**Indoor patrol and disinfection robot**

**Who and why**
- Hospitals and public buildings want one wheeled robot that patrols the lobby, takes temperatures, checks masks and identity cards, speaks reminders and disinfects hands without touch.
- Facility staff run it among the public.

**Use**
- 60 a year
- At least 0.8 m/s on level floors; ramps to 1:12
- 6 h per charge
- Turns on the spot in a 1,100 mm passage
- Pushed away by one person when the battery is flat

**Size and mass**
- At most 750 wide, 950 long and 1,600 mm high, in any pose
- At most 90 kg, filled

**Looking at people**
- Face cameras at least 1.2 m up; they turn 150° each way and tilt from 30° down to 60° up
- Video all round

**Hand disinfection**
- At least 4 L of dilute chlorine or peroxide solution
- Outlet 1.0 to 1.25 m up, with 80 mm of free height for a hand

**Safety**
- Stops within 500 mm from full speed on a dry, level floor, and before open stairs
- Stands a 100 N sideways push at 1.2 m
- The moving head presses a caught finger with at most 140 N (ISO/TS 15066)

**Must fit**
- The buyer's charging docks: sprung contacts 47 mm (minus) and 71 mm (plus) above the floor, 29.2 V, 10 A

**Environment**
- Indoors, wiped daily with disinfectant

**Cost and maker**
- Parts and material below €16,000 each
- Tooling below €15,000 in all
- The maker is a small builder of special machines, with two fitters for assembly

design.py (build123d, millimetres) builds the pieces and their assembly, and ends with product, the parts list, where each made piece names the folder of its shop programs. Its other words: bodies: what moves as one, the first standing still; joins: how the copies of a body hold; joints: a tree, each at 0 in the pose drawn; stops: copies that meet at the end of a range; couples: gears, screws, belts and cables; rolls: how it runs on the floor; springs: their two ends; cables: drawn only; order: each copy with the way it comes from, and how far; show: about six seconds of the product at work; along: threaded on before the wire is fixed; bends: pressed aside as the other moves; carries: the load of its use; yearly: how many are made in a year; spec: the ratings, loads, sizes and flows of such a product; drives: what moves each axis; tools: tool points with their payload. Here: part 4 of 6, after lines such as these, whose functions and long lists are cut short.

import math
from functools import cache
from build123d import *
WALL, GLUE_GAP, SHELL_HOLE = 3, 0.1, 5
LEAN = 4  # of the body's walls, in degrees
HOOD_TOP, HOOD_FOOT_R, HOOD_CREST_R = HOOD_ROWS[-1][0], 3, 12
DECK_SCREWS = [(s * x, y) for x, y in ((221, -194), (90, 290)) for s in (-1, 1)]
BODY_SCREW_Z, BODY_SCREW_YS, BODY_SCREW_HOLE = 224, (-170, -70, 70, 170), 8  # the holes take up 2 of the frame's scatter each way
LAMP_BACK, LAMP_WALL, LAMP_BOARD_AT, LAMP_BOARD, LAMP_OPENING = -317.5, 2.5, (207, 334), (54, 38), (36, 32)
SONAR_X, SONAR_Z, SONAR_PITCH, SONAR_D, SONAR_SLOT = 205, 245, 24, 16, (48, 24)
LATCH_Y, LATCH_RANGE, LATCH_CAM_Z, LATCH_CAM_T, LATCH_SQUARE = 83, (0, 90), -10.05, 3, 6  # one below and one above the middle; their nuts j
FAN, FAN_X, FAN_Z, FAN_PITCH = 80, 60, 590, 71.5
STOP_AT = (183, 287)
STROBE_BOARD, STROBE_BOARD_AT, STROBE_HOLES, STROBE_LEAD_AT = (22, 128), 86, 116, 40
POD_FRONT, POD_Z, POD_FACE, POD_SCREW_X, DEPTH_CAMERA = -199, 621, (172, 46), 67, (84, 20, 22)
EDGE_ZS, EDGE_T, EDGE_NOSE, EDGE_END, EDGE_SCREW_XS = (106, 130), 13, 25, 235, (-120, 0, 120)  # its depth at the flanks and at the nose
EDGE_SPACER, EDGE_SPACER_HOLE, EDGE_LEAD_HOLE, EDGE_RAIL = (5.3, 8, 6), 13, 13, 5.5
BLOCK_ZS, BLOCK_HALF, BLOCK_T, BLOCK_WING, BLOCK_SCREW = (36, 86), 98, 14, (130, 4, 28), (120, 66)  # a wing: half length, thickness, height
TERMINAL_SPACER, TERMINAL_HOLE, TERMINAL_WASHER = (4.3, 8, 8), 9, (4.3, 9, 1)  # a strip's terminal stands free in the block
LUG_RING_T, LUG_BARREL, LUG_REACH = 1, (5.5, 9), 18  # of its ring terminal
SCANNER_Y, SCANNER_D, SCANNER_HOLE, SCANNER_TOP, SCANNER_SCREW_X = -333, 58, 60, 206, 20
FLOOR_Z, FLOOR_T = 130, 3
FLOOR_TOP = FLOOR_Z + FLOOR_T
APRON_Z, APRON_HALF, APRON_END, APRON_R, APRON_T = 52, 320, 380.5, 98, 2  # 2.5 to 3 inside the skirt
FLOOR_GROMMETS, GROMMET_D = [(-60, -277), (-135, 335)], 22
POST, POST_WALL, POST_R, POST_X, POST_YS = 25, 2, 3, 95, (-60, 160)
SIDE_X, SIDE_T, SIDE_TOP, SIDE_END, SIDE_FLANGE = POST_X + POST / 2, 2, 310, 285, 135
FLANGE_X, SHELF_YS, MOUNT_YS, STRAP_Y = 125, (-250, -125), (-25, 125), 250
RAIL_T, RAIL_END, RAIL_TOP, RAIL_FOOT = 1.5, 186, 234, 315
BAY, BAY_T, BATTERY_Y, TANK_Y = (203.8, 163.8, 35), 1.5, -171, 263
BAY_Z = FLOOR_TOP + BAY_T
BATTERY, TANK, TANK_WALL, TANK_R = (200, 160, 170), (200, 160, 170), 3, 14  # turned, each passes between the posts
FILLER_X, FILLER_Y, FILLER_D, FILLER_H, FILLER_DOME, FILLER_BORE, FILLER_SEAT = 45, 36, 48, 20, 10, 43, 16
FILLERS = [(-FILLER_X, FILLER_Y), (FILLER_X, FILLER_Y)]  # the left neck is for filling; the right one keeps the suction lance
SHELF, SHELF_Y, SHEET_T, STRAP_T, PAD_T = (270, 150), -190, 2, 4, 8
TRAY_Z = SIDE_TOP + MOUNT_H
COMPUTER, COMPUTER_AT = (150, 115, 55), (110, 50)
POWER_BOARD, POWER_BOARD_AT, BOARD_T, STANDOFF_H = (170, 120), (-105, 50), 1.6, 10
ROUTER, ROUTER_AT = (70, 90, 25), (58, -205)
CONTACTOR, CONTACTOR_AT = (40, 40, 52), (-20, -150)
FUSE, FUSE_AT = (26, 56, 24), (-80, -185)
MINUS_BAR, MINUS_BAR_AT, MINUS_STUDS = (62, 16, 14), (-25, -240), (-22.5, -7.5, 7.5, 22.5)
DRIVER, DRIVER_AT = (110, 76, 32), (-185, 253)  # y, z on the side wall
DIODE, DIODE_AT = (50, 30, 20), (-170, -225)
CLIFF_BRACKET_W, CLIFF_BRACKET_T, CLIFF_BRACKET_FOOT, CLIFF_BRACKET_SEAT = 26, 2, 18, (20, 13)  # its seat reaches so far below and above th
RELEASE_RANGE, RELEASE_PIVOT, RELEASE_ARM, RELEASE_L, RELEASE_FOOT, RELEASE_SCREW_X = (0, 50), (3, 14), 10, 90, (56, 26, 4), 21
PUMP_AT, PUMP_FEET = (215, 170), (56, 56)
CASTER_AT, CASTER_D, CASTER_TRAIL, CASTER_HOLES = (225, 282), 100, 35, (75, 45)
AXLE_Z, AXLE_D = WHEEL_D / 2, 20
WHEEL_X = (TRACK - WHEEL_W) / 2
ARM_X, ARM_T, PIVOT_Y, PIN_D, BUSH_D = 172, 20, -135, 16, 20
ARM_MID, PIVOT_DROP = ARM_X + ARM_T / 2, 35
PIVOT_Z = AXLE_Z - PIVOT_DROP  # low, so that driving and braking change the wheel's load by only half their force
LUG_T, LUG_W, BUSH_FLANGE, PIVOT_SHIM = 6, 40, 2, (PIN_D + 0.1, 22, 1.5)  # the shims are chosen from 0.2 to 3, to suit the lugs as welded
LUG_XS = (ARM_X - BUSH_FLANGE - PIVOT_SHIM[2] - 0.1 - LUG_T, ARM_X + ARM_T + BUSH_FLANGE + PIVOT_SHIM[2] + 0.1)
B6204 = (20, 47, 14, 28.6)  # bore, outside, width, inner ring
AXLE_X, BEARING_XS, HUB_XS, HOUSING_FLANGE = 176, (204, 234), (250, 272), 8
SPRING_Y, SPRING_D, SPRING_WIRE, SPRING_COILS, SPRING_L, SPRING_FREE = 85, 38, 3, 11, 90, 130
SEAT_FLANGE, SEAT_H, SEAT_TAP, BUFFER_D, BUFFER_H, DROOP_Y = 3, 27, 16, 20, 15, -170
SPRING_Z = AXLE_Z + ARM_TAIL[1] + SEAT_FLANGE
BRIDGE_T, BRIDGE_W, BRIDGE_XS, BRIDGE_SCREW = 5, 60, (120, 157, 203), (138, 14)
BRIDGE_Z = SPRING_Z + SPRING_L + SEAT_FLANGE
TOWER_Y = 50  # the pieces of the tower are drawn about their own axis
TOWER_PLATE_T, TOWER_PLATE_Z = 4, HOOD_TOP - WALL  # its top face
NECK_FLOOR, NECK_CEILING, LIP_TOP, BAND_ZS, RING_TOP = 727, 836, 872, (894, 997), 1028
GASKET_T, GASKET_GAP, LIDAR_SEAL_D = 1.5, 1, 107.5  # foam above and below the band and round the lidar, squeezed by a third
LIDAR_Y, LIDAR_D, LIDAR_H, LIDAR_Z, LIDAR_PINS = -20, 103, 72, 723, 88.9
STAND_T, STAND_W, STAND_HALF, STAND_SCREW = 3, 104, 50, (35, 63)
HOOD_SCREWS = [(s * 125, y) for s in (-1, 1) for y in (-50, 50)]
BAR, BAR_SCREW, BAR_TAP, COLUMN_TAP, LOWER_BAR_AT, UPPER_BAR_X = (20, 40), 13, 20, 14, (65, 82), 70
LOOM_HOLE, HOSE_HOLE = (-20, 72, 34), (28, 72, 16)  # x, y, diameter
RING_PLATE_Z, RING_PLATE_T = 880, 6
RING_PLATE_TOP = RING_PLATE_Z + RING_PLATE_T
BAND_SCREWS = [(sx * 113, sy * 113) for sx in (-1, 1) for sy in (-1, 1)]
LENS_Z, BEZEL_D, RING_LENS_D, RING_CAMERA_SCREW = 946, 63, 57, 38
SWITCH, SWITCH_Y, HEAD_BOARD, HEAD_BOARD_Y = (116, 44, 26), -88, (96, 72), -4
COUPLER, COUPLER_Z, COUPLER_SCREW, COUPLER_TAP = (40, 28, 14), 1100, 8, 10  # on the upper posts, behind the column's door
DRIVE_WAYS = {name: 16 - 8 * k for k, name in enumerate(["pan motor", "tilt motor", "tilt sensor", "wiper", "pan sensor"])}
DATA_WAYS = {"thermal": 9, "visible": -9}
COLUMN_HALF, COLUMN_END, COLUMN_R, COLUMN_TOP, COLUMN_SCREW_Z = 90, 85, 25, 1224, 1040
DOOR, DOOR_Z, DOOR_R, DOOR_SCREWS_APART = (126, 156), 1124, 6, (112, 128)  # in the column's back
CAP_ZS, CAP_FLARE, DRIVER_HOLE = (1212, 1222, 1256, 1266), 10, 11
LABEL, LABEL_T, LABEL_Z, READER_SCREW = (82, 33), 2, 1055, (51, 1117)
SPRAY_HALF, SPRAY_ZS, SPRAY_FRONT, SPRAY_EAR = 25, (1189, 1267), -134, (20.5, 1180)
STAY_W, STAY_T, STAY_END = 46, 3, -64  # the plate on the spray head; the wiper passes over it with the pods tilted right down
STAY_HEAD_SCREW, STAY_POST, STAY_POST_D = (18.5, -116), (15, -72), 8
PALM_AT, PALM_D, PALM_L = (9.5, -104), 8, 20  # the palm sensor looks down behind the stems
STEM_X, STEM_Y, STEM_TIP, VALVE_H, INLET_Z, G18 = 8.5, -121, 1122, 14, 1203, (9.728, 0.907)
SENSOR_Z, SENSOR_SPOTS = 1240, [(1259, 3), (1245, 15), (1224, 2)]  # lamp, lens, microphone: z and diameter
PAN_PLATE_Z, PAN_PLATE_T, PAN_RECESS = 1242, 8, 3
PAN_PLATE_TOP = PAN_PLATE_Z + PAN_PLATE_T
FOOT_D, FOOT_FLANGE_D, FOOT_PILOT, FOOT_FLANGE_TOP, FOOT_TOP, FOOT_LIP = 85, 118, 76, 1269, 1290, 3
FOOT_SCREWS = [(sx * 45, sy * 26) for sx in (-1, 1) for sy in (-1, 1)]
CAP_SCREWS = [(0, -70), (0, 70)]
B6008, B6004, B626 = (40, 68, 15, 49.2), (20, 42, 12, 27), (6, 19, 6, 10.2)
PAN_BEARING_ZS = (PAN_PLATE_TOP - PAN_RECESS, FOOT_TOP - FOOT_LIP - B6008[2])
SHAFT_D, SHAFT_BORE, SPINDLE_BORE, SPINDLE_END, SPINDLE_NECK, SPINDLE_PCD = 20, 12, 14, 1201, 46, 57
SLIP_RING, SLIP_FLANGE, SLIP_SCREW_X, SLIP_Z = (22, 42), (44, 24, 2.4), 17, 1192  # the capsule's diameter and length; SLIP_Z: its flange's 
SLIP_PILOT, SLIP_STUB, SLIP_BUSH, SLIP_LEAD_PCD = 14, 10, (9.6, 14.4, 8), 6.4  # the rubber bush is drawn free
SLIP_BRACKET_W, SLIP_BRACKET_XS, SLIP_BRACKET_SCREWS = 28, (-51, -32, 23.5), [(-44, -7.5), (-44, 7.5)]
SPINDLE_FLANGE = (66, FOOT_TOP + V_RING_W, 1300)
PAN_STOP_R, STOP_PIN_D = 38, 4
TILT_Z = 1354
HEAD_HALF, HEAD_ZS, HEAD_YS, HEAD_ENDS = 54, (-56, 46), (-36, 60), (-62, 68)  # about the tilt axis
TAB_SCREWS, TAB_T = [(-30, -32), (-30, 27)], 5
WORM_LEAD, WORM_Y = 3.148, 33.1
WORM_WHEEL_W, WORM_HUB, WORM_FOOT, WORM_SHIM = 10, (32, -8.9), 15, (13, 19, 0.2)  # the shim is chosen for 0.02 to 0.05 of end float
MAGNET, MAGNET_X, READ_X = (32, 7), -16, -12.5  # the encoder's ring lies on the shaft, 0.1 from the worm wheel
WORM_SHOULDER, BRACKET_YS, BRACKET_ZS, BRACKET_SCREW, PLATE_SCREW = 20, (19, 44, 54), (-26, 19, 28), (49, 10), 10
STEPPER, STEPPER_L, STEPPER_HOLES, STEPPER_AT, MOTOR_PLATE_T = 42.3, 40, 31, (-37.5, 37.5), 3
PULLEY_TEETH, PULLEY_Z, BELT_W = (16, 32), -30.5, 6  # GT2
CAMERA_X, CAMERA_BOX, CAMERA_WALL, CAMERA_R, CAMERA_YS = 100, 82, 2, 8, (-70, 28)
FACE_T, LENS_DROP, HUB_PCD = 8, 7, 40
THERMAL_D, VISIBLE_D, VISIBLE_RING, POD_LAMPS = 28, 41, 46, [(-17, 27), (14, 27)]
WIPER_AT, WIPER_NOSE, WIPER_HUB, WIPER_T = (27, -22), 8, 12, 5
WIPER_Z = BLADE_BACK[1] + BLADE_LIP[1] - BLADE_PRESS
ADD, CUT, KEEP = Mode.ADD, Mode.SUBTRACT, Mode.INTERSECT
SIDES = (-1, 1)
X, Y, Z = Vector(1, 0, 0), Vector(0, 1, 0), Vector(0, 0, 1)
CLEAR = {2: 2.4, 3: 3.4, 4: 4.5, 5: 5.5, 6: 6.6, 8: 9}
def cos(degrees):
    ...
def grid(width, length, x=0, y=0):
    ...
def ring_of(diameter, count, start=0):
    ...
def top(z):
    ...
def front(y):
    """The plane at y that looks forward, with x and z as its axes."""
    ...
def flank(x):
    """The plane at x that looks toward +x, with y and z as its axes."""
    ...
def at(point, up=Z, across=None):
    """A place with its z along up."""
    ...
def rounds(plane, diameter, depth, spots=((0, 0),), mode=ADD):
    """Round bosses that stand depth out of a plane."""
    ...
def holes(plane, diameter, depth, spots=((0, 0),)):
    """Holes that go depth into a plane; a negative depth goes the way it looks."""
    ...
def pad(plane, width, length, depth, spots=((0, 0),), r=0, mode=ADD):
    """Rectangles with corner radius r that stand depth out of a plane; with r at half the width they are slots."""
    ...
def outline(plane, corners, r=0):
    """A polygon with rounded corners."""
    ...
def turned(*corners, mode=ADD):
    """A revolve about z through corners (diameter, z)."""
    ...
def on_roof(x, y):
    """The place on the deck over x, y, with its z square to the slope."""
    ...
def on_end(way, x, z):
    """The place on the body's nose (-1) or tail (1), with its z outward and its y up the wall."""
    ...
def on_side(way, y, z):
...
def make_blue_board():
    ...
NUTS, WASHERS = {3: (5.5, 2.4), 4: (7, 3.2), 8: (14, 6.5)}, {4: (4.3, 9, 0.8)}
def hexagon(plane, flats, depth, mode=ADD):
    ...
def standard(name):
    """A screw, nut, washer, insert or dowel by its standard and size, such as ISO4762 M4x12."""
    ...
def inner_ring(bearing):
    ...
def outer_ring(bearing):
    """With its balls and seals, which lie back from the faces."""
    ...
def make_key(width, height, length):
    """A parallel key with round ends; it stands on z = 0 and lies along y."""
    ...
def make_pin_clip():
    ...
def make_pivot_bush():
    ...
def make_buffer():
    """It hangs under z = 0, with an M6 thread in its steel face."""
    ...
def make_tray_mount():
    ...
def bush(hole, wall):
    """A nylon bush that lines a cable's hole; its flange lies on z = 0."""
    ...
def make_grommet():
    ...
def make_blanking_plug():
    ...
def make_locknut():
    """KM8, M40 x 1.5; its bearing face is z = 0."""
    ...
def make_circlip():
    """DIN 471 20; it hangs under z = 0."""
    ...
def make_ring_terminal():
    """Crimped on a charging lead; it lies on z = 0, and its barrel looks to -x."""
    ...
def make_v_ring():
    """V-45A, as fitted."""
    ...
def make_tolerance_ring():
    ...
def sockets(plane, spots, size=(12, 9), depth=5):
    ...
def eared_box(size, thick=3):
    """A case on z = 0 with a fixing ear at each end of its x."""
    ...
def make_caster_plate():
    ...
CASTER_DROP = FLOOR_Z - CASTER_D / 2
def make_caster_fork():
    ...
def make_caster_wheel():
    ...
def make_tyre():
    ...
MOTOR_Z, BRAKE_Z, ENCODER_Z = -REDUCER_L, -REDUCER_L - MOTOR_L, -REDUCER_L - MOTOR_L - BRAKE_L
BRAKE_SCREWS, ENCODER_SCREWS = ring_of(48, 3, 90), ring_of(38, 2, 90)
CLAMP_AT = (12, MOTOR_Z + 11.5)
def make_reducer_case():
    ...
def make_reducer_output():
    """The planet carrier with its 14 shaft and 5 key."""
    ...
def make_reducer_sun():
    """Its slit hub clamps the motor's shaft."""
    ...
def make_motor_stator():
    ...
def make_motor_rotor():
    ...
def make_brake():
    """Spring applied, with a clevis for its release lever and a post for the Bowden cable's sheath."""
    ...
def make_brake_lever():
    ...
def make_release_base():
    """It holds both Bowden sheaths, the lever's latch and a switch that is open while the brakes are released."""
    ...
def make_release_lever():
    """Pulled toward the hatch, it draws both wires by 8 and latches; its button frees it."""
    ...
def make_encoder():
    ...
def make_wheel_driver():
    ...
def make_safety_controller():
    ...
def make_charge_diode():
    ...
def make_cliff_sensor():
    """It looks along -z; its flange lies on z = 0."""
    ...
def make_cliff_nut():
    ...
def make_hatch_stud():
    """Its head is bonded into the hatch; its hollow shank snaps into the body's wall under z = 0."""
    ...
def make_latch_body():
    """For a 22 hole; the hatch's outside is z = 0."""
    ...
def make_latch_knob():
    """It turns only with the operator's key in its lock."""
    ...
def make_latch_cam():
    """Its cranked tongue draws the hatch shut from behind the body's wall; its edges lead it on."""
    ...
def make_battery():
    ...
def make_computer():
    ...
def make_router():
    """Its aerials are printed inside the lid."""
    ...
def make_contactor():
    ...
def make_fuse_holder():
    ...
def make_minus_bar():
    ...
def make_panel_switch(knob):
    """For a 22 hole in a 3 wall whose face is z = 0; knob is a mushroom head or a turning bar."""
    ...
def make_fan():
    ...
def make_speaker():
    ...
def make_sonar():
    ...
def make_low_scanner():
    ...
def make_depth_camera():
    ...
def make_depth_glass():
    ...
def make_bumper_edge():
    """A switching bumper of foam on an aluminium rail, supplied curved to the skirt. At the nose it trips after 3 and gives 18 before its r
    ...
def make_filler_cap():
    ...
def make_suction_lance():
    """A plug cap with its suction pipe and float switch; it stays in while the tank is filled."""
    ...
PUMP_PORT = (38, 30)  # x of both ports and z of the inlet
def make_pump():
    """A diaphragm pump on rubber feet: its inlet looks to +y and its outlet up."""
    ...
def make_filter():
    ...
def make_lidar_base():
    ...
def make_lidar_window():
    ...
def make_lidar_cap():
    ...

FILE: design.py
def make_ring_camera():
    """A fisheye camera; z = 0 is the outside of the band."""
    with BuildPart() as camera:
        seat, d = -RING_CAMERA_SEAT, RING_LENS_D - 0.4
        turned((0, 2), (14, 1.5), (26, 0), (32, -2), (36, -2), (44, 0), (d, 0), (d, seat), (0, seat))
        pad(top(seat), 2 * RING_CAMERA_SCREW + 10, 22, -2, r=6)
        pad(top(seat), 42, 42, -20, r=4)
        holes(top(seat), CLEAR[3], 2, RING_CAMERA_SCREWS)
        sockets(top(seat - 20), [(0, 0)], depth=-3)
    return camera.part


def make_network_switch():
    with BuildPart() as switch:
        eared_box(SWITCH)
        sockets(top(SWITCH[2]), [(12.5 * k, 13) for k in range(-4, 5)], (10.5, 12), 1)
    return switch.part


def coupler(ways, size):
    """Keyed sockets above and below, one pair a lead; its back lies on the post at z = 0"""
    width, height, depth = COUPLER
    with BuildPart() as block:
        pad(top(0), *COUPLER, r=1)
        holes(top(depth), CLEAR[3], depth, COUPLER_SCREWS)
        for s in SIDES:
            sockets(front(s * height / 2), [(x, depth / 2) for x in ways.values()], size, -2 * s)
    return block.part


def make_card_reader():
    with BuildPart() as reader:
        pad(top(0), 2 * READER_SCREW[0] + 12, 90, -12, [(0, -38)], r=4)
        holes(top(0), 2, 8, [(s * READER_SCREW[0], 0) for s in SIDES])
        sockets(top(-12), [(-30, -50)], depth=-3)
    return reader.part

def make_hand_sensor():
    """A small camera with a lamp and a microphone; z = 0 is the face of the spray head."""
    floor = SPRAY_BACK - SENSOR_POCKET[2] - SPRAY_FRONT
    with BuildPart() as sensor:
        pad(top(-floor), SENSOR_POCKET[0] - 0.2, SENSOR_POCKET[1] - 0.2, -12, r=SENSOR_POCKET_R - 0.1)
        for z, d in SENSOR_SPOTS[:2]:
            rounds(top(-floor), d - 0.2, floor - 0.8, [(0, z - SENSOR_Z)])
        holes(top(-0.8), 8, 1, [(0, SENSOR_SPOTS[1][0] - SENSOR_Z)])
    return sensor.part


def make_palm_sensor():
    """It looks down; its flange lies under the spray head at z = 0"""
    with BuildPart() as sensor:
        turned((0, -0.5), (6, -0.5), (6, -1), (PALM_D + 2, -1), (PALM_D + 2, 0), (PALM_D - 0.1, 0), (PALM_D - 0.1, PALM_L - 0.5), (PALM_D - 1.1, PALM_L), (0, PALM_L))
    return sensor.part


def make_slip_ring_stator():
    """Its flange's face is z = 0; its leads leave below"""
    diameter, length = SLIP_RING
    with BuildPart() as stator:
        turned((0, -length), (diameter, -length), (diameter, 0), (SLIP_PILOT - 0.3, 0), (SLIP_PILOT - 0.3, SHEET_T), (0, SHEET_T))
        pad(top(0), *SLIP_FLANGE[:2], -SLIP_FLANGE[2], r=SLIP_FLANGE[1])
        holes(top(0), CLEAR[3], SLIP_FLANGE[2], SLIP_SCREWS)
        turned((0, SHEET_T), (SLIP_STUB + 0.1, SHEET_T), (SLIP_STUB + 0.1, -4), (diameter - 6, -4), (diameter - 6, 4 - length), (0, 4 - length), mode=CUT)
    return stator.part


SLIP_TOP = SPINDLE_END + SLIP_BUSH[2]


def make_slip_ring_rotor():
    """A rubber bush in the spindle's bore drives its stub, from which its leads rise"""
    (diameter, length), high = SLIP_RING, SLIP_TOP - SLIP_Z
    with BuildPart() as rotor:
        turned((0, high), (SLIP_STUB - 0.6, high), (SLIP_STUB, high - 0.3), (SLIP_STUB, -4.05), (diameter - 6.2, -4.05), (diameter - 6.2, 4.05 - length), (0, 4.05 - length))
    return rotor.part


def make_anti_drip_valve():
    with BuildPart() as valve:
        hexagon(top(-2), 13.5, -8)
        turned((0, 6), (G18[0], 6), (G18[0], 0), (13, 0), (13, -VALVE_H), (0, -VALVE_H))
        holes(top(6), 3, 20)
        holes(top(-VALVE_H), 6, -8.5)
    return valve.part


def make_nozzle():
    with BuildPart() as nozzle:
        turned((2, NOZZLE_THREAD), (5, NOZZLE_THREAD), (5, 0), (11, 0), (10.4, -1), (5, -NOZZLE_H), (0.8, -NOZZLE_H), (0.8, -2), (2, -1))
    return nozzle.part


def make_hose_connector():
    with BuildPart() as connector:
        hexagon(top(0), 12, 8)
        turned((0, -6), (G18[0], -6), (G18[0], 0), (11, 0), (11, 17), (0, 17))
        holes(top(17), 4, 23)
    return connector.part


def make_stepper_stator():
    """NEMA 17; its face is z = 0 and its shaft looks to +z."""
    with BuildPart() as stator:
        pad(top(0), STEPPER, STEPPER, -STEPPER_L)
        chamfer(stator.edges().filter_by(Axis.Z), 4)
        rounds(top(0), 22, 2)
        turned((0, 2), (5.1, 2), (5.1, -8), (23, -8), (23, 8 - STEPPER_L), (0, 8 - STEPPER_L), mode=CUT)
        holes(top(0), 3, 5, grid(STEPPER_HOLES, STEPPER_HOLES))
        sockets(top(-STEPPER_L), [(0, 10)], (16, 7), -4)
    return stator.part


def make_stepper_rotor():
    with BuildPart() as rotor:
        turned((0, 18), (4.4, 18), (5, 17.7), (5, -8.1), (22, -8.1), (22, 8.1 - STEPPER_L), (0, 8.1 - STEPPER_L))
        pad(flank(2), 6, 8, 1, [(0, 15)], mode=CUT)
    return rotor.part


PULLEY_DS, PULLEY_SCREW_Z = [2 * teeth / math.pi - 0.508 for teeth in PULLEY_TEETH], 11


def make_pulley(teeth, bore):
    """GT2, for a 6 belt."""
    d = 2 * teeth / math.pi - 0.508
    hub = min(d + 3.3, 16)
    with BuildPart() as pulley:
        rounds(top(1), d, BELT_W + 0.6)
        holes(top(1), 1.2, -BELT_W - 0.6, ring_of(d - 0.3, teeth))
        rounds(top(0), d + 3.3, 1)
        turned((0, BELT_W + 1.6), (d + 3.3, BELT_W + 1.6), (d + 3.3, BELT_W + 2.6), (hub - 0.2, BELT_W + 2.6), (hub - 0.2, 13.5), (0, 13.5))
        holes(top(0), bore, -14)
        holes(flank(0), 3, -10, [(0, PULLEY_SCREW_Z)])
    return pulley.part


def make_belt():
    with BuildPart() as belt:
        for grow, mode in ((0.8, ADD), (0, CUT)):
            (small, large), (a, b) = [d / 2 + grow for d in PULLEY_DS], (Vector(*STEPPER_AT), Vector(0, WORM_Y))
            along = (b - a).normalized()
            out = [along.rotate(Axis.Z, s * (90 + math.degrees(math.asin((large - small) / (b - a).length)))) for s in SIDES]
            with BuildSketch() as band:
                with BuildLine():
                    ThreePointArc(a + out[1] * small, a - along * small, a + out[0] * small)
                    Line(a + out[0] * small, b + out[0] * large)
                    ThreePointArc(b + out[0] * large, b + along * large, b + out[1] * large)
                    Line(b + out[1] * large, a + out[1] * small)
                make_face()
            extrude(band.sketch, BELT_W, dir=Z, mode=mode)
    return belt.part


def make_angle_sensor():
    """It reads the magnet ring across a gap of 0.6."""
    with BuildPart() as sensor:
        pad(top(0), 12.5, 25.4, 2, r=2)
        pad(top(0), 10, 10, -BRACKET_ZS[0] - MAGNET[0] / 2 - 0.6)
        holes(top(2), CLEAR[3], 2, [(0, y) for _, y in READ_SCREWS])
    return sensor.part


def pod_camera(barrel, length):
    """A camera core behind a pod's face, whose outside is z = 0. Its lead ends in two 4-way plugs of 1.25 pitch, 7 x 3.2, which pass spindle, slot and shaft."""
    with BuildPart() as camera:
        rounds(top(-FACE_T), barrel, FACE_T - 3.5, [(0, -LENS_DROP)])
        extrude(outline(top(-FACE_T), [(-31, -29), (20, -29), (20, -5), (31, 0), (31, 15), (-31, 15)], 3), -2)
        holes(top(-FACE_T), CLEAR[3], 2, CAMERA_SCREWS)
        rounds(top(-FACE_T), 36, -22, [(0, -LENS_DROP)])
        pad(top(-FACE_T - 22), 38, 42, 22 - length, [(0, -LENS_DROP)], r=3)
        sockets(top(-FACE_T - length), [(0, -LENS_DROP)], (9, 9), -3)
    return camera.part


def make_thermal_camera():
    return pod_camera(THERMAL_D - 4.4, 50)


def make_visible_camera():
    return pod_camera(VISIBLE_D - 4.4, 54)


def disc(diameter, thick):
    with BuildPart() as part:
        rounds(top(0), diameter, -thick)
    return part.part


def make_wiper_gearbox():
    """Its nose sits in the pod's face, whose outside is z = 0."""
    with BuildPart() as case:
        rounds(top(0), WIPER_NOSE - 0.1, -FACE_T)
        pad(top(-FACE_T), 12, 12, -30, r=2)
        holes(top(0), 3.05, 14)
        holes(top(-10), 7, 5)
    return case.part


def make_wiper_shaft():
    with BuildPart() as shaft:
        turned((0, WIPER_Z + WIPER_T), (2.98, WIPER_Z + WIPER_T), (2.98, -10.05), (6.8, -10.05), (6.8, -14.9), (0, -14.9))
        pad(front(-1), 4, WIPER_T + 1, 1, [(0, WIPER_Z + WIPER_T / 2 + 1)], mode=CUT)
    return shaft.part


# ---------------------------------------------------------------- where things go
TOWER, HEAD = Pos(0, TOWER_Y, 0), Pos(0, TOWER_Y, TILT_Z)
DOWN = Rot(180, 0, 0)
WORM_DRIVES = [at((0, TOWER_Y, PAN_WHEEL_Z), -X, Z), HEAD * Pos(TILT_WHEEL_X, 0, 0)]  # pan, tilt
PODS = [HEAD * Pos(s * CAMERA_X, 0, 0) for s in SIDES]  # thermal, visible
FACES = [pod * at((0, CAMERA_YS[0], 0), -Y) for pod in PODS]
WIPER = FACES[1] * Pos(*WIPER_AT)
SPRAY_FACE = TOWER * at((0, SPRAY_FRONT, SENSOR_Z), -Y)
CONTACTS = at((0, -APRON_END, 0), -Y)
BLOCK_PLACE = CONTACTS * Pos(0, 0, -APRON_T - BLOCK_WING[1])
TERMINALS = [BLOCK_PLACE * Pos(x, z, STRIP_BACK - TERMINAL_SPACER[2]) * DOWN for x, z in STRIP_MIDDLES]  # on their spacers: lower, upper
SLIP_PLACE, PALM_PLACE = TOWER * Pos(0, 0, SLIP_Z), TOWER * Pos(*PALM_AT, SPRAY_ZS[0])
DEPTH_FACE = at((0, POD_FRONT, POD_Z), -Y)
LAMPS = [at((s * LAMP_BOARD_AT[0], LAMP_BACK + BOARD_T, LAMP_BOARD_AT[1]), -Y) for s in SIDES]
SONARS = [on_end(-1, s * SONAR_X, SONAR_Z) for s in SIDES] + REAR_SONARS
STOPS = [on_roof(s * STOP_AT[0], STOP_AT[1]) for s in SIDES]
SPEAKERS = [GRILLE_PLACE * Pos(s * SPEAKER_X, 0, -SPEAKER_DEPTH) for s in SIDES]
DRIVERS = [at((s * (SIDE_X + SIDE_T), *DRIVER_AT), X * s, Y * s) for s in SIDES]
SAFETY_PLACE = at((-SIDE_X - SIDE_T, -DRIVER_AT[0], DRIVER_AT[1]), -X, -Y)
DIODE_PLACE, RELEASE_PLACE = Pos(*DIODE_AT, FLOOR_TOP), Pos(0, STRAP_Y, SIDE_TOP + STRAP_T)
LATCHES = [HATCH_PLACE * Pos(x, y, WALL) * Rot(0, 0, 90 * s) for (x, y), s in zip(LATCH_SPOTS, SIDES)]  # lower, upper; their cams point away from the middle
COUPLERS = [TOWER * at((s * (UPPER_BAR_X - BAR[0] / 2), 0, COUPLER_Z), X * -s, Y * -s) for s in SIDES]  # drives, data
SHELF_TOP, TRAY_TOP = SIDE_TOP + SHEET_T, TRAY_Z + SHEET_T
POWER_BOARD_PLACE = Pos(*POWER_BOARD_AT, TRAY_Z + STANDOFF_H)
HEAD_BOARD_PLACE = TOWER * Pos(0, HEAD_BOARD_Y, RING_PLATE_TOP + 6)
CAP_PLACE, LANCE_PLACE = [Pos(x, TANK_Y + y, BAY_Z + TANK[2] + FILLER_H) for x, y in FILLERS]
PUMP_PLACE, LIDAR_PLACE = Pos(*PUMP_AT, FLOOR_TOP), TOWER * Pos(0, LIDAR_Y, LIDAR_Z)
READER_PLACE = TOWER * at((0, WALL - COLUMN_END, READER_SCREW[1]), -Y)
DOOR_PLACE = TOWER * at((0, COLUMN_END - WALL, DOOR_Z), Y, -X)
FLANGE_NUTS = [(s * FLANGE_X, y) for s in SIDES for y in (*SHELF_YS[:1], *MOUNT_YS, SHELF_YS[1], STRAP_Y)]
BOSS_PLACES = [on_roof(x, y) * Pos(0, 0, -2 * WALL - GLUE_GAP) for x, y in DECK_SCREWS]
BODY_SCREWS = [on_side(s, y, BODY_SCREW_Z) for y in BODY_SCREW_YS for s in SIDES]


def spread(place, spots, z=0, turn=Pos()):
    """Places at spots of a place's plane, z above it."""
    return [place * Pos(x, y, z) * turn for x, y in spots]


def each(places, spots=((0, 0),), z=0, turn=Pos()):
    return [p for place in places for p in spread(place, spots, z, turn)]


def on_axle(x):
    """Left and right places on the wheels' axis, x from the middle, with z outward."""
    return [at((s * x, 0, AXLE_Z), X * s, Y * s) for s in SIDES]


def on_pivot(x, way=1):
    return [at((s * x, PIVOT_Y, PIVOT_Z), X * s * way, Y * s) for s in SIDES]


def on_spring(z, turn=Pos()):
    return [Pos(s * ARM_MID, SPRING_Y, z) * turn for s in SIDES]


def on_tilt(x):
    return [HEAD * at((s * x, 0, 0), X * s, Y * s) for s in SIDES]


def on_worm(z, turn=Pos()):
    return each(WORM_DRIVES, [(0, WORM_Y)], z, turn)


def on_stepper(z):
    return each(WORM_DRIVES, [STEPPER_AT], z, Rot(0, 180, 0))


def lay(shape, places):
    return [place * shape for place in places]


if __name__ == "__main__":
    O, half_turn, fix = Pos(), Rot(0, 0, 180), standard
    gearmotors, casters = on_axle(ARM_X), spread(O, CASTERS, FLOOR_Z)
    wheels = each(WORM_DRIVES, turn=at((0, 0, 0), X, -Z))
    plates, plate_face = each(WORM_DRIVES, z=BRACKET_ZS[0] - MOTOR_PLATE_T), BRACKET_ZS[0] - MOTOR_PLATE_T
    pulleys = on_stepper(PULLEY_Z), on_worm(PULLEY_Z, Rot(0, 180, 0) * half_turn)
    hubs = [HEAD * at((s * POD_X, 0, 0), X * s, Z * -s) for s in SIDES]
    strobe_boards = each(STROBE_PLACES, [(0, STROBE_BOARD_AT)])
    tab_screws = [HEAD * at((s * (HEAD_HALF - 4), y, z), X * s) for s in SIDES for y, z in TAB_SCREWS]
    assembly = Compound(children=[
        Pos(0, 0, FLOOR_Z) * make_floor_plate(),  # Floor plate-1
        O * make_apron_front(),  # Apron front-1
        half_turn * make_apron_rear(),  # Apron rear-1
        *lay(make_side_wall(), [half_turn, O]),  # Side wall
        *lay(make_shell_rail(), [half_turn, O]),  # Shell rail
        *lay(make_frame_post(), [Pos(s * POST_X, y, FLOOR_TOP) for y in POST_YS for s in SIDES]),  # Frame post
        Pos(0, TOWER_Y, TOWER_PLATE_Z) * make_tower_plate(),  # Tower plate-1
        *lay(make_pivot_lug(), [p for x in LUG_XS for p in on_pivot(x)]),  # Pivot lug
        *lay(make_bay_tray(), [Pos(0, y, FLOOR_TOP) for y in (BATTERY_Y, TANK_Y)]),  # Bay tray
        *lay(make_cliff_bracket(), CLIFF_FEET),  # Cliff bracket
        *lay(fix("DIN929 M8"), spread(O, CASTER_SCREWS, FLOOR_TOP)),  # Weld nut
        *lay(fix("CLINCH M6"), spread(O, BRIDGE_SCREWS, FLOOR_Z, DOWN)),  # Bridge nut
        *lay(fix("CLINCH M4"), spread(O, FLOOR_NUTS[:4], FLOOR_Z, DOWN)),  # Pump nut
        *lay(fix("CLINCH M4"), spread(O, FLOOR_NUTS[4:], FLOOR_Z, DOWN)),  # Diode nut
        *lay(fix("ISO4032 M4"), spread(BLOCK_PLACE, [(s * BLOCK_SCREW[0], BLOCK_SCREW[1]) for s in SIDES], 0, DOWN)),  # Apron nut
        *lay(fix("CLINCH M4"), spread(O, FLANGE_NUTS, SIDE_TOP - SIDE_T, DOWN)),  # Flange nut
        *lay(fix("CLINCH M4"), each([*DRIVERS, SAFETY_PLACE], ears(DRIVER), -SIDE_T, DOWN)),  # Driver nut
        *lay(fix("CLINCH M4"), each(BODY_SCREWS, z=-2 * (WALL + GLUE_GAP) * cos(LEAN) - RAIL_T, turn=DOWN)),  # Rail nut
        *lay(make_grommet(), spread(O, FLOOR_GROMMETS, FLOOR_Z)),  # Grommet
        *lay(make_caster_plate(), casters),  # Caster plate
        *lay(make_caster_fork(), casters),  # Caster fork
        *lay(make_caster_wheel(), each(casters, [(0, CASTER_TRAIL)], -CASTER_DROP, Rot(0, 90, 0))),  # Caster wheel
        *lay(fix("ISO4762 M8x16"), spread(O, CASTER_SCREWS, FLOOR_Z - 3, DOWN)),  # Caster screw
        *lay(make_swing_arm(), [at((s * ARM_MID - ARM_T / 2, 0, AXLE_Z), X, Y) for s in SIDES]),  # Swing arm
        *lay(make_pivot_bush(), on_pivot(ARM_X, -1) + on_pivot(ARM_X + ARM_T)),  # Pivot bush
        *lay(make_pivot_pin(), on_pivot(LUG_XS[1] + LUG_T)),  # Pivot pin
        *lay(sleeve(*PIVOT_SHIM), on_pivot(ARM_X - BUSH_FLANGE - 0.05, -1) + on_pivot(ARM_X + ARM_T + BUSH_FLANGE + 0.05) + on_pivot(LUG_XS[0], -1)),  # Pivot shim
        *lay(make_pin_clip(), on_pivot(LUG_XS[0] - PIVOT_SHIM[2] - 0.12, -1)),  # Pin clip
        *lay(make_bearing_housing(), on_axle(ARM_X + ARM_T)),  # Bearing housing
        *lay(outer_ring(B6204), [p for x in BEARING_XS for p in on_axle(x)]),  # Axle bearing outer
        *lay(inner_ring(B6204), [p for x in BEARING_XS for p in on_axle(x)]),  # Axle bearing inner
        *lay(make_axle(), on_axle(AXLE_X)),  # Axle
        *lay(make_axle_spacer(), on_axle(BEARING_XS[0] + B6204[2])),  # Axle spacer
        *lay(sleeve(AXLE_D + 0.1, 28, 2), on_axle(HUB_XS[0] - 2)),  # Hub washer
        *lay(make_key(*WHEEL_KEY), each(on_axle(WHEEL_KEY_X), [(AXLE_D / 2 - 3.5, 0)], turn=at((0, 0, 0), X, Y))),  # Wheel key
        *lay(make_rim(), on_axle(WHEEL_X)),  # Rim
        *lay(make_tyre(), on_axle(WHEEL_X)),  # Tyre
        *lay(sleeve(9, 28, 3), on_axle(HUB_XS[1])),  # End washer
        *lay(fix("ISO7380 M8x20"), on_axle(HUB_XS[1] + 3)),  # Axle screw
        *lay(make_reducer_case(), gearmotors),  # Reducer case
        *lay(make_reducer_output(), gearmotors),  # Reducer output
        *lay(make_reducer_sun(), gearmotors),  # Reducer sun
        *lay(fix("ISO4762 M5x35"), each(gearmotors, MOTOR_SCREWS, ARM_T + HOUSING_FLANGE)),  # Reducer screw
        *lay(make_motor_stator(), gearmotors),  # Motor stator
        *lay(make_motor_rotor(), gearmotors),  # Motor rotor
        *lay(fix("ISO4762 M4x16"), [p * at((CLAMP_AT[0], -6, CLAMP_AT[1]), -Y) for p in gearmotors]),  # Clamp screw
        *lay(fix("ISO4762 M4x16"), each(gearmotors, MOTOR_SCREWS, MOTOR_Z - 7, DOWN)),  # Motor screw
        *lay(make_brake(), gearmotors),  # Brake
        *lay(make_brake_lever(), gearmotors),  # Brake lever
        *lay(fix("ISO4762 M3x20"), each(gearmotors, BRAKE_SCREWS, ENCODER_Z + 8, DOWN)),  # Brake screw
        *lay(make_encoder(), gearmotors),  # Encoder
        *lay(fix("ISO4762 M2x6"), each(gearmotors, ENCODER_SCREWS, ENCODER_Z - 2, DOWN)),  # Encoder screw
        *lay(make_spring_seat(), on_spring(SPRING_Z - SEAT_FLANGE) + on_spring(BRIDGE_Z, DOWN)),  # Spring seat
        *lay(fix("ISO4762 M6x30"), on_spring(SPRING_Z - SEAT_FLANGE + SEAT_H - 8)),  # Seat screw
        *lay(make_spring(), on_spring(SPRING_Z)),  # Spring
        *lay(make_spring_bridge(), [Pos(0, SPRING_Y, 0) * turn for turn in (half_turn, O)]),  # Spring bridge
        *lay(fix("ISO4762 M6x14"), spread(O, BRIDGE_SCREWS, FLOOR_TOP + BRIDGE_T)),  # Bridge screw
        *lay(make_buffer(), on_spring(BRIDGE_Z - SEAT_H) + [Pos(s * ARM_MID, DROOP_Y, FLOOR_Z) for s in SIDES]),  # Buffer
        *lay(fix("ISO4762 M6x40"), on_spring(BRIDGE_Z + BRIDGE_T)),  # Bump screw
        *lay(fix("ISO4762 M6x10"), [Pos(s * ARM_MID, DROOP_Y, FLOOR_TOP) for s in SIDES]),  # Droop screw
        *lay(make_wheel_driver(), DRIVERS),  # Wheel driver
        SAFETY_PLACE * make_safety_controller(),  # Safety controller-1
        *lay(fix("ISO4762 M4x8"), each([*DRIVERS, SAFETY_PLACE], ears(DRIVER), 3)),  # Driver screw
        DIODE_PLACE * make_charge_diode(),  # Charge diode-1
        *lay(fix("ISO4762 M4x10"), spread(DIODE_PLACE, ears(DIODE), 3)),  # Diode screw
        *lay(make_cliff_sensor(), CLIFFS),  # Cliff sensor
        *lay(make_cliff_nut(), each(CLIFFS, z=CLIFF_BRACKET_T)),  # Cliff nut
        Pos(0, BATTERY_Y, BAY_Z) * make_battery(),  # Battery-1
        Pos(0, TANK_Y, BAY_Z) * make_tank(),  # Tank-1
        LANCE_PLACE * make_suction_lance(),  # Suction lance-1
        CAP_PLACE * make_filler_cap(),  # Filler cap-1
        *lay(make_pad(), [Pos(0, y, SIDE_TOP - PAD_T) for y in (BATTERY_Y + 3, STRAP_Y)]),  # Pad
        Pos(0, 0, SIDE_TOP) * make_battery_shelf(),  # Battery shelf-1
        *lay(fix("CLINCH M4"), spread(O, SHELF_NUTS, SIDE_TOP, DOWN)),  # Shelf nut
        Pos(*ROUTER_AT, SHELF_TOP) * make_router(),  # Router-1
        Pos(*CONTACTOR_AT, SHELF_TOP) * make_contactor(),  # Contactor-1
        Pos(*FUSE_AT, SHELF_TOP) * make_fuse_holder(),  # Fuse holder-1
        Pos(*MINUS_BAR_AT, SHELF_TOP) * make_minus_bar(),  # Minus bar-1
        *lay(fix("ISO4762 M4x8"), spread(O, SHELF_NUTS, SHELF_TOP + 3)),  # Unit screw
        Pos(0, STRAP_Y, SIDE_TOP) * make_tank_strap(),  # Tank strap-1
        RELEASE_PLACE * make_release_base(),  # Release base-1
        RELEASE_PLACE * make_release_lever(),  # Release lever-1
        *lay(fix("ISO7380 M4x8"), spread(RELEASE_PLACE, RELEASE_SCREWS, RELEASE_FOOT[2])),  # Release screw
        *lay(fix("ISO7380 M4x8"), spread(O, [(s * FLANGE_X, y) for y in SHELF_YS for s in SIDES], SHELF_TOP)),  # Shelf screw
        *lay(fix("ISO7380 M4x10"), spread(O, [(s * FLANGE_X, STRAP_Y) for s in SIDES], SIDE_TOP + STRAP_T)),  # Strap screw
        *lay(make_tray_mount(), spread(O, [(s * FLANGE_X, y) for s in SIDES for y in MOUNT_YS], SIDE_TOP)),  # Tray mount
        Pos(0, 0, TRAY_Z) * make_electronics_tray(),  # Electronics tray-1
        *lay(fix("ISO7380 M4x8"), spread(O, [(s * FLANGE_X, y) for s in SIDES for y in MOUNT_YS], TRAY_TOP)),  # Tray screw
        *lay(fix("CLINCH M4"), spread(O, COMPUTER_NUTS, TRAY_Z, DOWN)),  # Computer nut
        Pos(*COMPUTER_AT, TRAY_TOP) * make_computer(),  # Computer-1
        *lay(fix("ISO4762 M4x8"), spread(O, COMPUTER_NUTS, TRAY_TOP + 2)),  # Computer screw
        *lay(fix("STANDOFF M3x10"), spread(POWER_BOARD_PLACE, POWER_BOARD_HOLES, -STANDOFF_H)),  # Standoff
        POWER_BOARD_PLACE * make_power_board(),  # Power board-1
        *lay(fix("ISO4762 M3x6"), spread(POWER_BOARD_PLACE, POWER_BOARD_HOLES, BOARD_T)),  # Power board screw
        PUMP_PLACE * make_pump(),  # Pump-1
        PUMP_PLACE * at((PUMP_PORT[0], 22, PUMP_PORT[1]), Y) * make_filter(),  # Filter-1
        *lay(fix("ISO4762 M4x12"), spread(PUMP_PLACE, grid(*PUMP_FEET), 5)),  # Pump screw
        Pos(0, SCANNER_Y, FLOOR_TOP) * make_low_scanner(),  # Low scanner-1
        *lay(fix("ISO4762 M3x8"), spread(O, SCANNER_SCREWS, FLOOR_Z, DOWN)),  # Scanner screw
        BLOCK_PLACE * make_contact_block(),  # Contact block-1
        *lay(make_charging_strip(), spread(BLOCK_PLACE, STRIP_MIDDLES, STRIP_BACK)),  # Charging strip
        *lay(fix("ISO7089 M4"), spread(BLOCK_PLACE, STRIP_SCREWS, 0, DOWN)),  # Strip washer
        *lay(fix("ISO4762 M4x12"), spread(BLOCK_PLACE, STRIP_SCREWS, -WASHERS[4][2], DOWN)),  # Strip screw
        *lay(sleeve(*TERMINAL_SPACER), each(TERMINALS, z=-TERMINAL_SPACER[2])),  # Terminal spacer
        *lay(make_ring_terminal(), TERMINALS),  # Ring terminal
        *lay(sleeve(*TERMINAL_WASHER), each(TERMINALS, z=LUG_RING_T)),  # Terminal washer
        *lay(fix("ISO4762 M4x16"), each(TERMINALS, z=LUG_RING_T + TERMINAL_WASHER[2])),  # Terminal screw
        *lay(fix("ISO7380 M4x12"), spread(CONTACTS, [(s * BLOCK_SCREW[0], BLOCK_SCREW[1]) for s in SIDES])),  # Block screw
        *lay(fix("ISO7380 M3x10"), spread(CONTACTS, BLOCK_RIM_SCREWS)),  # Block rim screw
        *lay(fix("ISO4032 M3"), spread(BLOCK_PLACE, BLOCK_RIM_SCREWS, 0, DOWN)),  # Block rim nut
        O * make_skirt(),  # Skirt-1
        *lay(sleeve(*EDGE_SPACER), each([CONTACTS, half_turn * CONTACTS], [(x, sum(EDGE_ZS) / 2) for x in EDGE_SCREW_XS])),  # Bumper spacer

        *lay(bush(EDGE_LEAD_HOLE, APRON_T), each([CONTACTS, half_turn * CONTACTS], [(EDGE_LEAD_X, sum(EDGE_ZS) / 2)], -APRON_T, DOWN)),  # Apron bush
        *lay(make_bumper_edge(), [O, half_turn]),  # Bumper edge
        *lay(fix("ISO4762 M5x14"), each([CONTACTS, half_turn * CONTACTS], [(x, sum(EDGE_ZS) / 2) for x in EDGE_SCREW_XS], -APRON_T, DOWN)),  # Bumper screw
        O * make_body_front(),  # Body front-1
        O * make_body_rear(),  # Body rear-1
        *lay(sleeve(4.3, 12, 1), BODY_SCREWS),  # Body washer
        *lay(fix("ISO7380 M4x12"), each(BODY_SCREWS, z=1)),  # Body screw
        GRILLE_PLACE * make_grille(),  # Grille-1
        *lay(make_speaker(), SPEAKERS),  # Speaker
        *lay(fix("TAPPING 2.9x9.5"), each(SPEAKERS, grid(*SPEAKER_HOLES)[::3], -2, DOWN)),  # Speaker screw
        O * make_lamp_housing_left(),  # Lamp housing left-1
        O * make_lamp_housing_right(),  # Lamp housing right-1
        *lay(make_lamp_board(), LAMPS),  # Lamp board
        *lay(fix("TAPPING 2.9x9.5"), each(LAMPS, LAMP_SCREWS, turn=DOWN)),  # Lamp screw
        O * make_lamp_lens_left(),  # Lamp lens left-1
        O * make_lamp_lens_right(),  # Lamp lens right-1
        *lay(make_sonar_bezel(), SONARS),  # Sonar bezel
        *lay(make_sonar(), each(SONARS, SONAR_SPOTS)),  # Sonar
        *lay(make_boss(), BOSS_PLACES),  # Boss
        *lay(fix("INSERT M4x8"), BOSS_PLACES),  # Boss insert
        HATCH_PLACE * make_hatch(),  # Hatch-1
        *lay(make_hatch_stud(), spread(HATCH_PLACE, HATCH_STUDS)),  # Hatch stud
        *lay(make_latch_body(), LATCHES),  # Latch body
        *lay(make_latch_knob(), LATCHES),  # Latch knob
        *lay(make_latch_cam(), LATCHES),  # Latch cam
        *lay(fix("ISO7380 M4x8"), each(LATCHES, z=LATCH_CAM_Z - LATCH_CAM_T, turn=DOWN)),  # Latch screw
        *lay(make_fan(), each(FAN_PLACES, z=-WALL)),  # Fan
        *lay(fix("ISO7380 M4x35"), each(FAN_PLACES, grid(FAN_PITCH, FAN_PITCH))),  # Fan screw
        *lay(fix("ISO4032 M4"), each(FAN_PLACES, grid(FAN_PITCH, FAN_PITCH), -WALL - 25, DOWN)),  # Fan nut
        MAIN_SWITCH_PLACE * make_panel_switch("bar"),  # Main switch-1
        O * make_deck(),  # Deck-1
        *lay(fix("ISO7380 M4x12"), [on_roof(x, y) for x, y in DECK_SCREWS]),  # Deck screw
        *lay(fix("ISO7380 M4x8"), spread(TOWER, HOOD_SCREWS, HOOD_TOP)),  # Hood screw
        *lay(make_panel_switch("mushroom"), STOPS),  # Stop button
        *lay(sleeve(22, 28, 5), each([MAIN_SWITCH_PLACE, *STOPS, *LATCHES], z=-WALL, turn=DOWN)),  # Panel nut
        *lay(make_blue_board(), strobe_boards[:2]),  # Blue board
        *lay(make_red_board(), strobe_boards[2:]),  # Red board
        *lay(make_strobe_lens(), STROBE_PLACES[:2]),  # Blue lens
        *lay(make_strobe_lens(), STROBE_PLACES[2:]),  # Red lens
        *lay(fix("INSERT M3x6"), each(STROBE_PLACES, STROBE_SCREWS, BOARD_T, DOWN)),  # Lens insert
        *lay(fix("ISO7380 M3x10"), each(STROBE_PLACES, STROBE_SCREWS, -WALL, DOWN)),  # Strobe screw
        Pos(0, POD_FRONT, POD_Z) * make_depth_pod(),  # Depth pod-1
        DEPTH_FACE * make_depth_camera(),  # Depth camera-1
        DEPTH_FACE * make_depth_glass(),  # Depth glass-1
        Pos(0, POD_FRONT + DEPTH_CAMERA[2], POD_Z) * make_depth_bracket(),  # Depth bracket-1
        *lay(fix("CLINCH M3"), spread(DEPTH_FACE, [(s * POD_SCREW_X, 0) for s in SIDES], -DEPTH_CAMERA[2] - SHEET_T, DOWN)),  # Depth nut
        *lay(fix("ISO4762 M3x6"), spread(DEPTH_FACE, DEPTH_SCREWS, -DEPTH_CAMERA[2] - SHEET_T, DOWN)),  # Depth screw
        *lay(fix("ISO7380 M3x30"), spread(DEPTH_FACE, [(s * POD_SCREW_X, 0) for s in SIDES])),  # Brow screw
        TOWER * Pos(0, LIDAR_Y, TOWER_PLATE_Z) * make_lidar_stand(),  # Lidar stand-1
        *lay(fix("ISO2338 4x8"), spread(LIDAR_PLACE, ring_of(LIDAR_PINS, 2), -STAND_T)),  # Lidar pin
        LIDAR_PLACE * make_lidar_base(),  # Lidar base-1
        LIDAR_PLACE * make_lidar_window(),  # Lidar window-1
        LIDAR_PLACE * make_lidar_cap(),  # Lidar cap-1
        TOWER * Pos(0, LIDAR_Y, NECK_FLOOR - WALL) * sleeve(LIDAR_D, LIDAR_SEAL_D, WALL),  # Lidar seal-1
        LIDAR_PLACE * Pos(0, 0, -STAND_T) * DOWN * fix("ISO4762 6.35x9.5"),  # Lidar screw-1
        *lay(fix("ISO4762 M4x8"), spread(TOWER, STAND_SCREWS, TOWER_PLATE_Z + STAND_T)),  # Stand screw
        *lay(make_lower_post(), [TOWER * Pos(s * LOWER_BAR_AT[0], LOWER_BAR_AT[1], TOWER_PLATE_Z) for s in SIDES]),  # Lower post
        *lay(fix("ISO4762 M6x20"), spread(TOWER, LOWER_BAR_SCREWS, TOWER_PLATE_Z - TOWER_PLATE_T, DOWN)),  # Post foot screw
        TOWER * Pos(0, 0, RING_PLATE_Z) * make_ring_plate(),  # Ring plate-1
        *lay(bush(LOOM_HOLE[2], RING_PLATE_T), [TOWER * Pos(*LOOM_HOLE[:2], z) for z in (TOWER_PLATE_Z, RING_PLATE_TOP)]),  # Loom bush
        *lay(bush(HOSE_HOLE[2], RING_PLATE_T), [TOWER * Pos(*HOSE_HOLE[:2], z) for z in (TOWER_PLATE_Z, RING_PLATE_TOP)]),  # Hose bush
        *lay(fix("ISO4762 M6x20"), spread(TOWER, LOWER_BAR_SCREWS, RING_PLATE_TOP)),  # Ring plate screw
        *lay(make_upper_post(), [TOWER * turn * Pos(UPPER_BAR_X, 0, RING_PLATE_TOP) for turn in (half_turn, O)]),  # Upper post
        *lay(fix("ISO4762 M6x20"), spread(TOWER, UPPER_BAR_SCREWS, RING_PLATE_Z, DOWN)),  # Upper post screw
        COUPLERS[0] * coupler(DRIVE_WAYS, (7, 10)),  # Drive coupler-1
        COUPLERS[1] * coupler(DATA_WAYS, (16, 13)),  # Data coupler-1
        *lay(fix("ISO4762 M3x20"), each(COUPLERS, COUPLER_SCREWS, COUPLER[2])),  # Coupler screw
        TOWER * make_neck_left(),  # Neck left-1
        TOWER * make_neck_right(),  # Neck right-1
        *lay(fix("INSERT M4x8"), spread(TOWER, NECK_LUG_SCREWS, RING_PLATE_Z)),  # Neck insert
        *lay(fix("ISO4762 M4x12"), spread(TOWER, NECK_LUG_SCREWS, RING_PLATE_TOP)),  # Neck top screw
        *lay(fix("ISO4762 M4x12"), spread(TOWER, NECK_SCREWS, HOOD_TOP + 4)),  # Neck floor screw
        TOWER * Pos(0, SWITCH_Y, RING_PLATE_TOP) * make_network_switch(),  # Network switch-1
        *lay(fix("ISO4762 M4x10"), spread(TOWER, ears(SWITCH, 0, SWITCH_Y), RING_PLATE_TOP + 3)),  # Switch screw
        *lay(sleeve(3.2, 6, 6), spread(HEAD_BOARD_PLACE, corners(HEAD_BOARD), -6)),  # Board spacer
        HEAD_BOARD_PLACE * make_head_board(),  # Head board-1
        *lay(fix("ISO4762 M3x14"), spread(HEAD_BOARD_PLACE, corners(HEAD_BOARD), BOARD_T)),  # Head board screw
        TOWER * make_camera_band(),  # Camera band-1
        *lay(make_band_gasket(), [TOWER * Pos(0, 0, z) for z in (BAND_ZS[0] + GASKET_GAP - GASKET_T, BAND_ZS[1] - GASKET_GAP)]),  # Band gasket
        *lay(fix("ISO4762 M4x10"), spread(TOWER, BAND_SCREWS, RING_PLATE_TOP + 4)),  # Band screw
        *lay(make_lens_bezel(), [TOWER * p for p in RING_CAMERAS]),  # Lens bezel
        *lay(make_ring_camera(), [TOWER * p for p in RING_CAMERAS]),  # Ring camera
        *lay(fix("INSERT M3x6"), each([TOWER * p for p in RING_CAMERAS], RING_CAMERA_SCREWS, -RING_CAMERA_SEAT, DOWN)),  # Band insert
        *lay(fix("ISO4762 M3x8"), each([TOWER * p for p in RING_CAMERAS], RING_CAMERA_SCREWS, -RING_CAMERA_SEAT - 2, DOWN)),  # Ring camera screw
        TOWER * make_ring_cap(),  # Ring cap-1
        TOWER * make_column(),  # Column-1
        *lay(fix("ISO10642 M4x20"), [TOWER * at((s * COLUMN_HALF, 0, COLUMN_SCREW_Z), X * s) for s in SIDES]),  # Column screw
        DOOR_PLACE * make_column_door(),  # Column door-1
        *lay(fix("INSERT M3x6"), spread(DOOR_PLACE, grid(*DOOR_SCREWS_APART))),  # Door insert
        *lay(fix("ISO7380 M3x8"), spread(DOOR_PLACE, grid(*DOOR_SCREWS_APART), WALL)),  # Door screw
        TOWER * at((0, 1 - GLUE_GAP - COLUMN_END, LABEL_Z), -Y) * make_reader_plate(),  # Reader plate-1
        READER_PLACE * make_card_reader(),  # Card reader-1
        *lay(fix("ISO4762 M2x8"), spread(READER_PLACE, [(s * READER_SCREW[0], 0) for s in SIDES], WALL)),  # Reader screw
        TOWER * make_column_cap(),  # Column cap-1
        *lay(fix("ISO4762 M3x10"), spread(TOWER, CAP_SCREWS, PAN_PLATE_TOP + 3)),  # Cap screw
        TOWER * make_spray_head(),  # Spray head-1
        *lay(fix("INSERT M3x6"), [TOWER * at((s * SPRAY_EAR[0], -COLUMN_END, SPRAY_EAR[1]), -Y) for s in SIDES]),  # Column insert
        *lay(fix("ISO4762 M3x12"), [TOWER * at((s * SPRAY_EAR[0], -COLUMN_END - SPRAY_EAR_T, SPRAY_EAR[1]), -Y) for s in SIDES]),  # Spray head screw
        TOWER * Pos(0, 0, SPRAY_ZS[1]) * make_spray_stay(),  # Spray stay-1
        *lay(sleeve(4.3, STAY_POST_D, SPRAY_ZS[1] - PAN_PLATE_TOP), spread(TOWER, STAY_POSTS, PAN_PLATE_TOP)),  # Stay post
        *lay(fix("ISO10642 M4x30"), spread(TOWER, STAY_POSTS, SPRAY_ZS[1] + STAY_T)),  # Stay post screw
        *lay(fix("ISO10642 M3x12"), spread(TOWER, STAY_HEAD_SCREWS, SPRAY_ZS[1] + STAY_T)),  # Stay screw
        TOWER * at((SPRAY_HALF, STEM_Y, INLET_Z), X) * fix("ISO4026 M4x5"),  # Way plug-1
        SPRAY_FACE * make_hand_sensor(),  # Hand sensor-1
        PALM_PLACE * make_palm_sensor(),  # Palm sensor-1
        *lay(make_anti_drip_valve(), [TOWER * Pos(s * STEM_X, STEM_Y, SPRAY_ZS[0]) for s in SIDES]),  # Anti-drip valve
        *lay(make_stem(), [TOWER * Pos(s * STEM_X, STEM_Y, SPRAY_ZS[0] - VALVE_H) for s in SIDES]),  # Stem
        *lay(make_nozzle(), [TOWER * Pos(s * STEM_X, STEM_Y, STEM_TIP + NOZZLE_H) for s in SIDES]),  # Nozzle
        TOWER * at((0, -COLUMN_END, INLET_Z), Y) * make_hose_connector(),  # Hose connector-1
        TOWER * Pos(0, 0, PAN_PLATE_Z) * make_pan_plate(),  # Pan plate-1
        *lay(fix("ISO4762 M6x20"), spread(TOWER, UPPER_BAR_SCREWS, PAN_PLATE_TOP)),  # Pan plate screw
        *lay(make_blanking_plug(), spread(TOWER, UPPER_BAR_SCREWS, CAP_ZS[3])),  # Blanking plug
        TOWER * make_pan_housing(),  # Pan housing-1
        *lay(fix("ISO4762 M6x25"), spread(TOWER, FOOT_SCREWS, FOOT_FLANGE_TOP)),  # Foot screw
        *lay(outer_ring(B6008), [TOWER * Pos(0, 0, z) for z in PAN_BEARING_ZS]),  # Pan bearing outer
        *lay(inner_ring(B6008), [TOWER * Pos(0, 0, z) for z in PAN_BEARING_ZS]),  # Pan bearing inner
        TOWER * Pos(0, 0, PAN_BEARING_ZS[0] + B6008[2]) * make_pan_outer_spacer(),  # Pan outer spacer-1
        TOWER * Pos(0, 0, PAN_BEARING_ZS[0] + B6008[2]) * make_pan_inner_spacer(),  # Pan inner spacer-1
        TOWER * make_pan_spindle(),  # Pan spindle-1
        TOWER * Pos(0, 0, FOOT_TOP) * make_v_ring(),  # V-ring-1
        TOWER * Pos(0, 0, PAN_BEARING_ZS[0]) * make_locknut(),  # Locknut-1
        TOWER * Pos(0, 0, PAN_CLIP_Z) * make_circlip(),  # Circlip-1
        TOWER * make_slip_ring_bracket(),  # Slip ring bracket-1
        *lay(fix("ISO4762 M3x8"), spread(TOWER, SLIP_BRACKET_SCREWS, PAN_PLATE_Z - SHEET_T, DOWN)),  # Slip bracket screw
        *lay(fix("CLINCH M3"), spread(SLIP_PLACE, SLIP_SCREWS, SHEET_T)),  # Slip ring nut
        SLIP_PLACE * make_slip_ring_stator(),  # Slip ring stator-1
        SLIP_PLACE * make_slip_ring_rotor(),  # Slip ring rotor-1
        *lay(fix("ISO4762 M3x8"), spread(SLIP_PLACE, SLIP_SCREWS, -SLIP_FLANGE[2], DOWN)),  # Slip ring screw
        TOWER * Pos(0, 0, SPINDLE_END) * sleeve(*SLIP_BUSH),  # Slip ring bush-1
        *lay(fix("ISO10642 M3x10"), spread(TOWER, SPINDLE_SCREWS, SPINDLE_FLANGE[1], DOWN)),  # Spindle screw
        TOWER * Pos(0, PAN_STOP_R, FOOT_TOP - GROOVE_DEPTH + 1) * fix("ISO8734 4x16"),  # Pan stop pin-1
        *lay(make_worm_wheel(), wheels),  # Worm wheel
        *lay(make_tolerance_ring(), each(wheels, z=WORM_HUB[1] + 0.5)),  # Tolerance ring
        *lay(sleeve(SHAFT_D + 0.06, *MAGNET), each(wheels, z=MAGNET_X)),  # Magnet ring
        *lay(make_worm_bracket(), WORM_DRIVES),  # Worm bracket
        *lay(make_worm(), on_worm(0)),  # Worm
        *lay(outer_ring(B626), on_worm(WORM_SHOULDER) + on_worm(BRACKET_ZS[0])),  # Worm bearing outer
        *lay(inner_ring(B626), on_worm(WORM_SHOULDER) + on_worm(BRACKET_ZS[0])),  # Worm bearing inner
        *lay(sleeve(*WORM_SHIM), on_worm(WORM_SHOULDER + B626[2])),  # Worm shim
        *lay(make_motor_plate(), plates),  # Motor plate
        *lay(fix("ISO10642 M3x10"), each(plates, PLATE_SCREWS, turn=DOWN)),  # Motor plate screw
        *lay(make_stepper_stator(), on_stepper(BRACKET_ZS[0])),  # Stepper stator
        *lay(make_stepper_rotor(), on_stepper(BRACKET_ZS[0])),  # Stepper rotor
        *lay(fix("ISO7380 M3x6"), each(plates, grid(STEPPER_HOLES, STEPPER_HOLES, *STEPPER_AT), turn=DOWN)),  # Stepper screw
        *lay(make_pulley(PULLEY_TEETH[0], 5), pulleys[0]),  # Small pulley
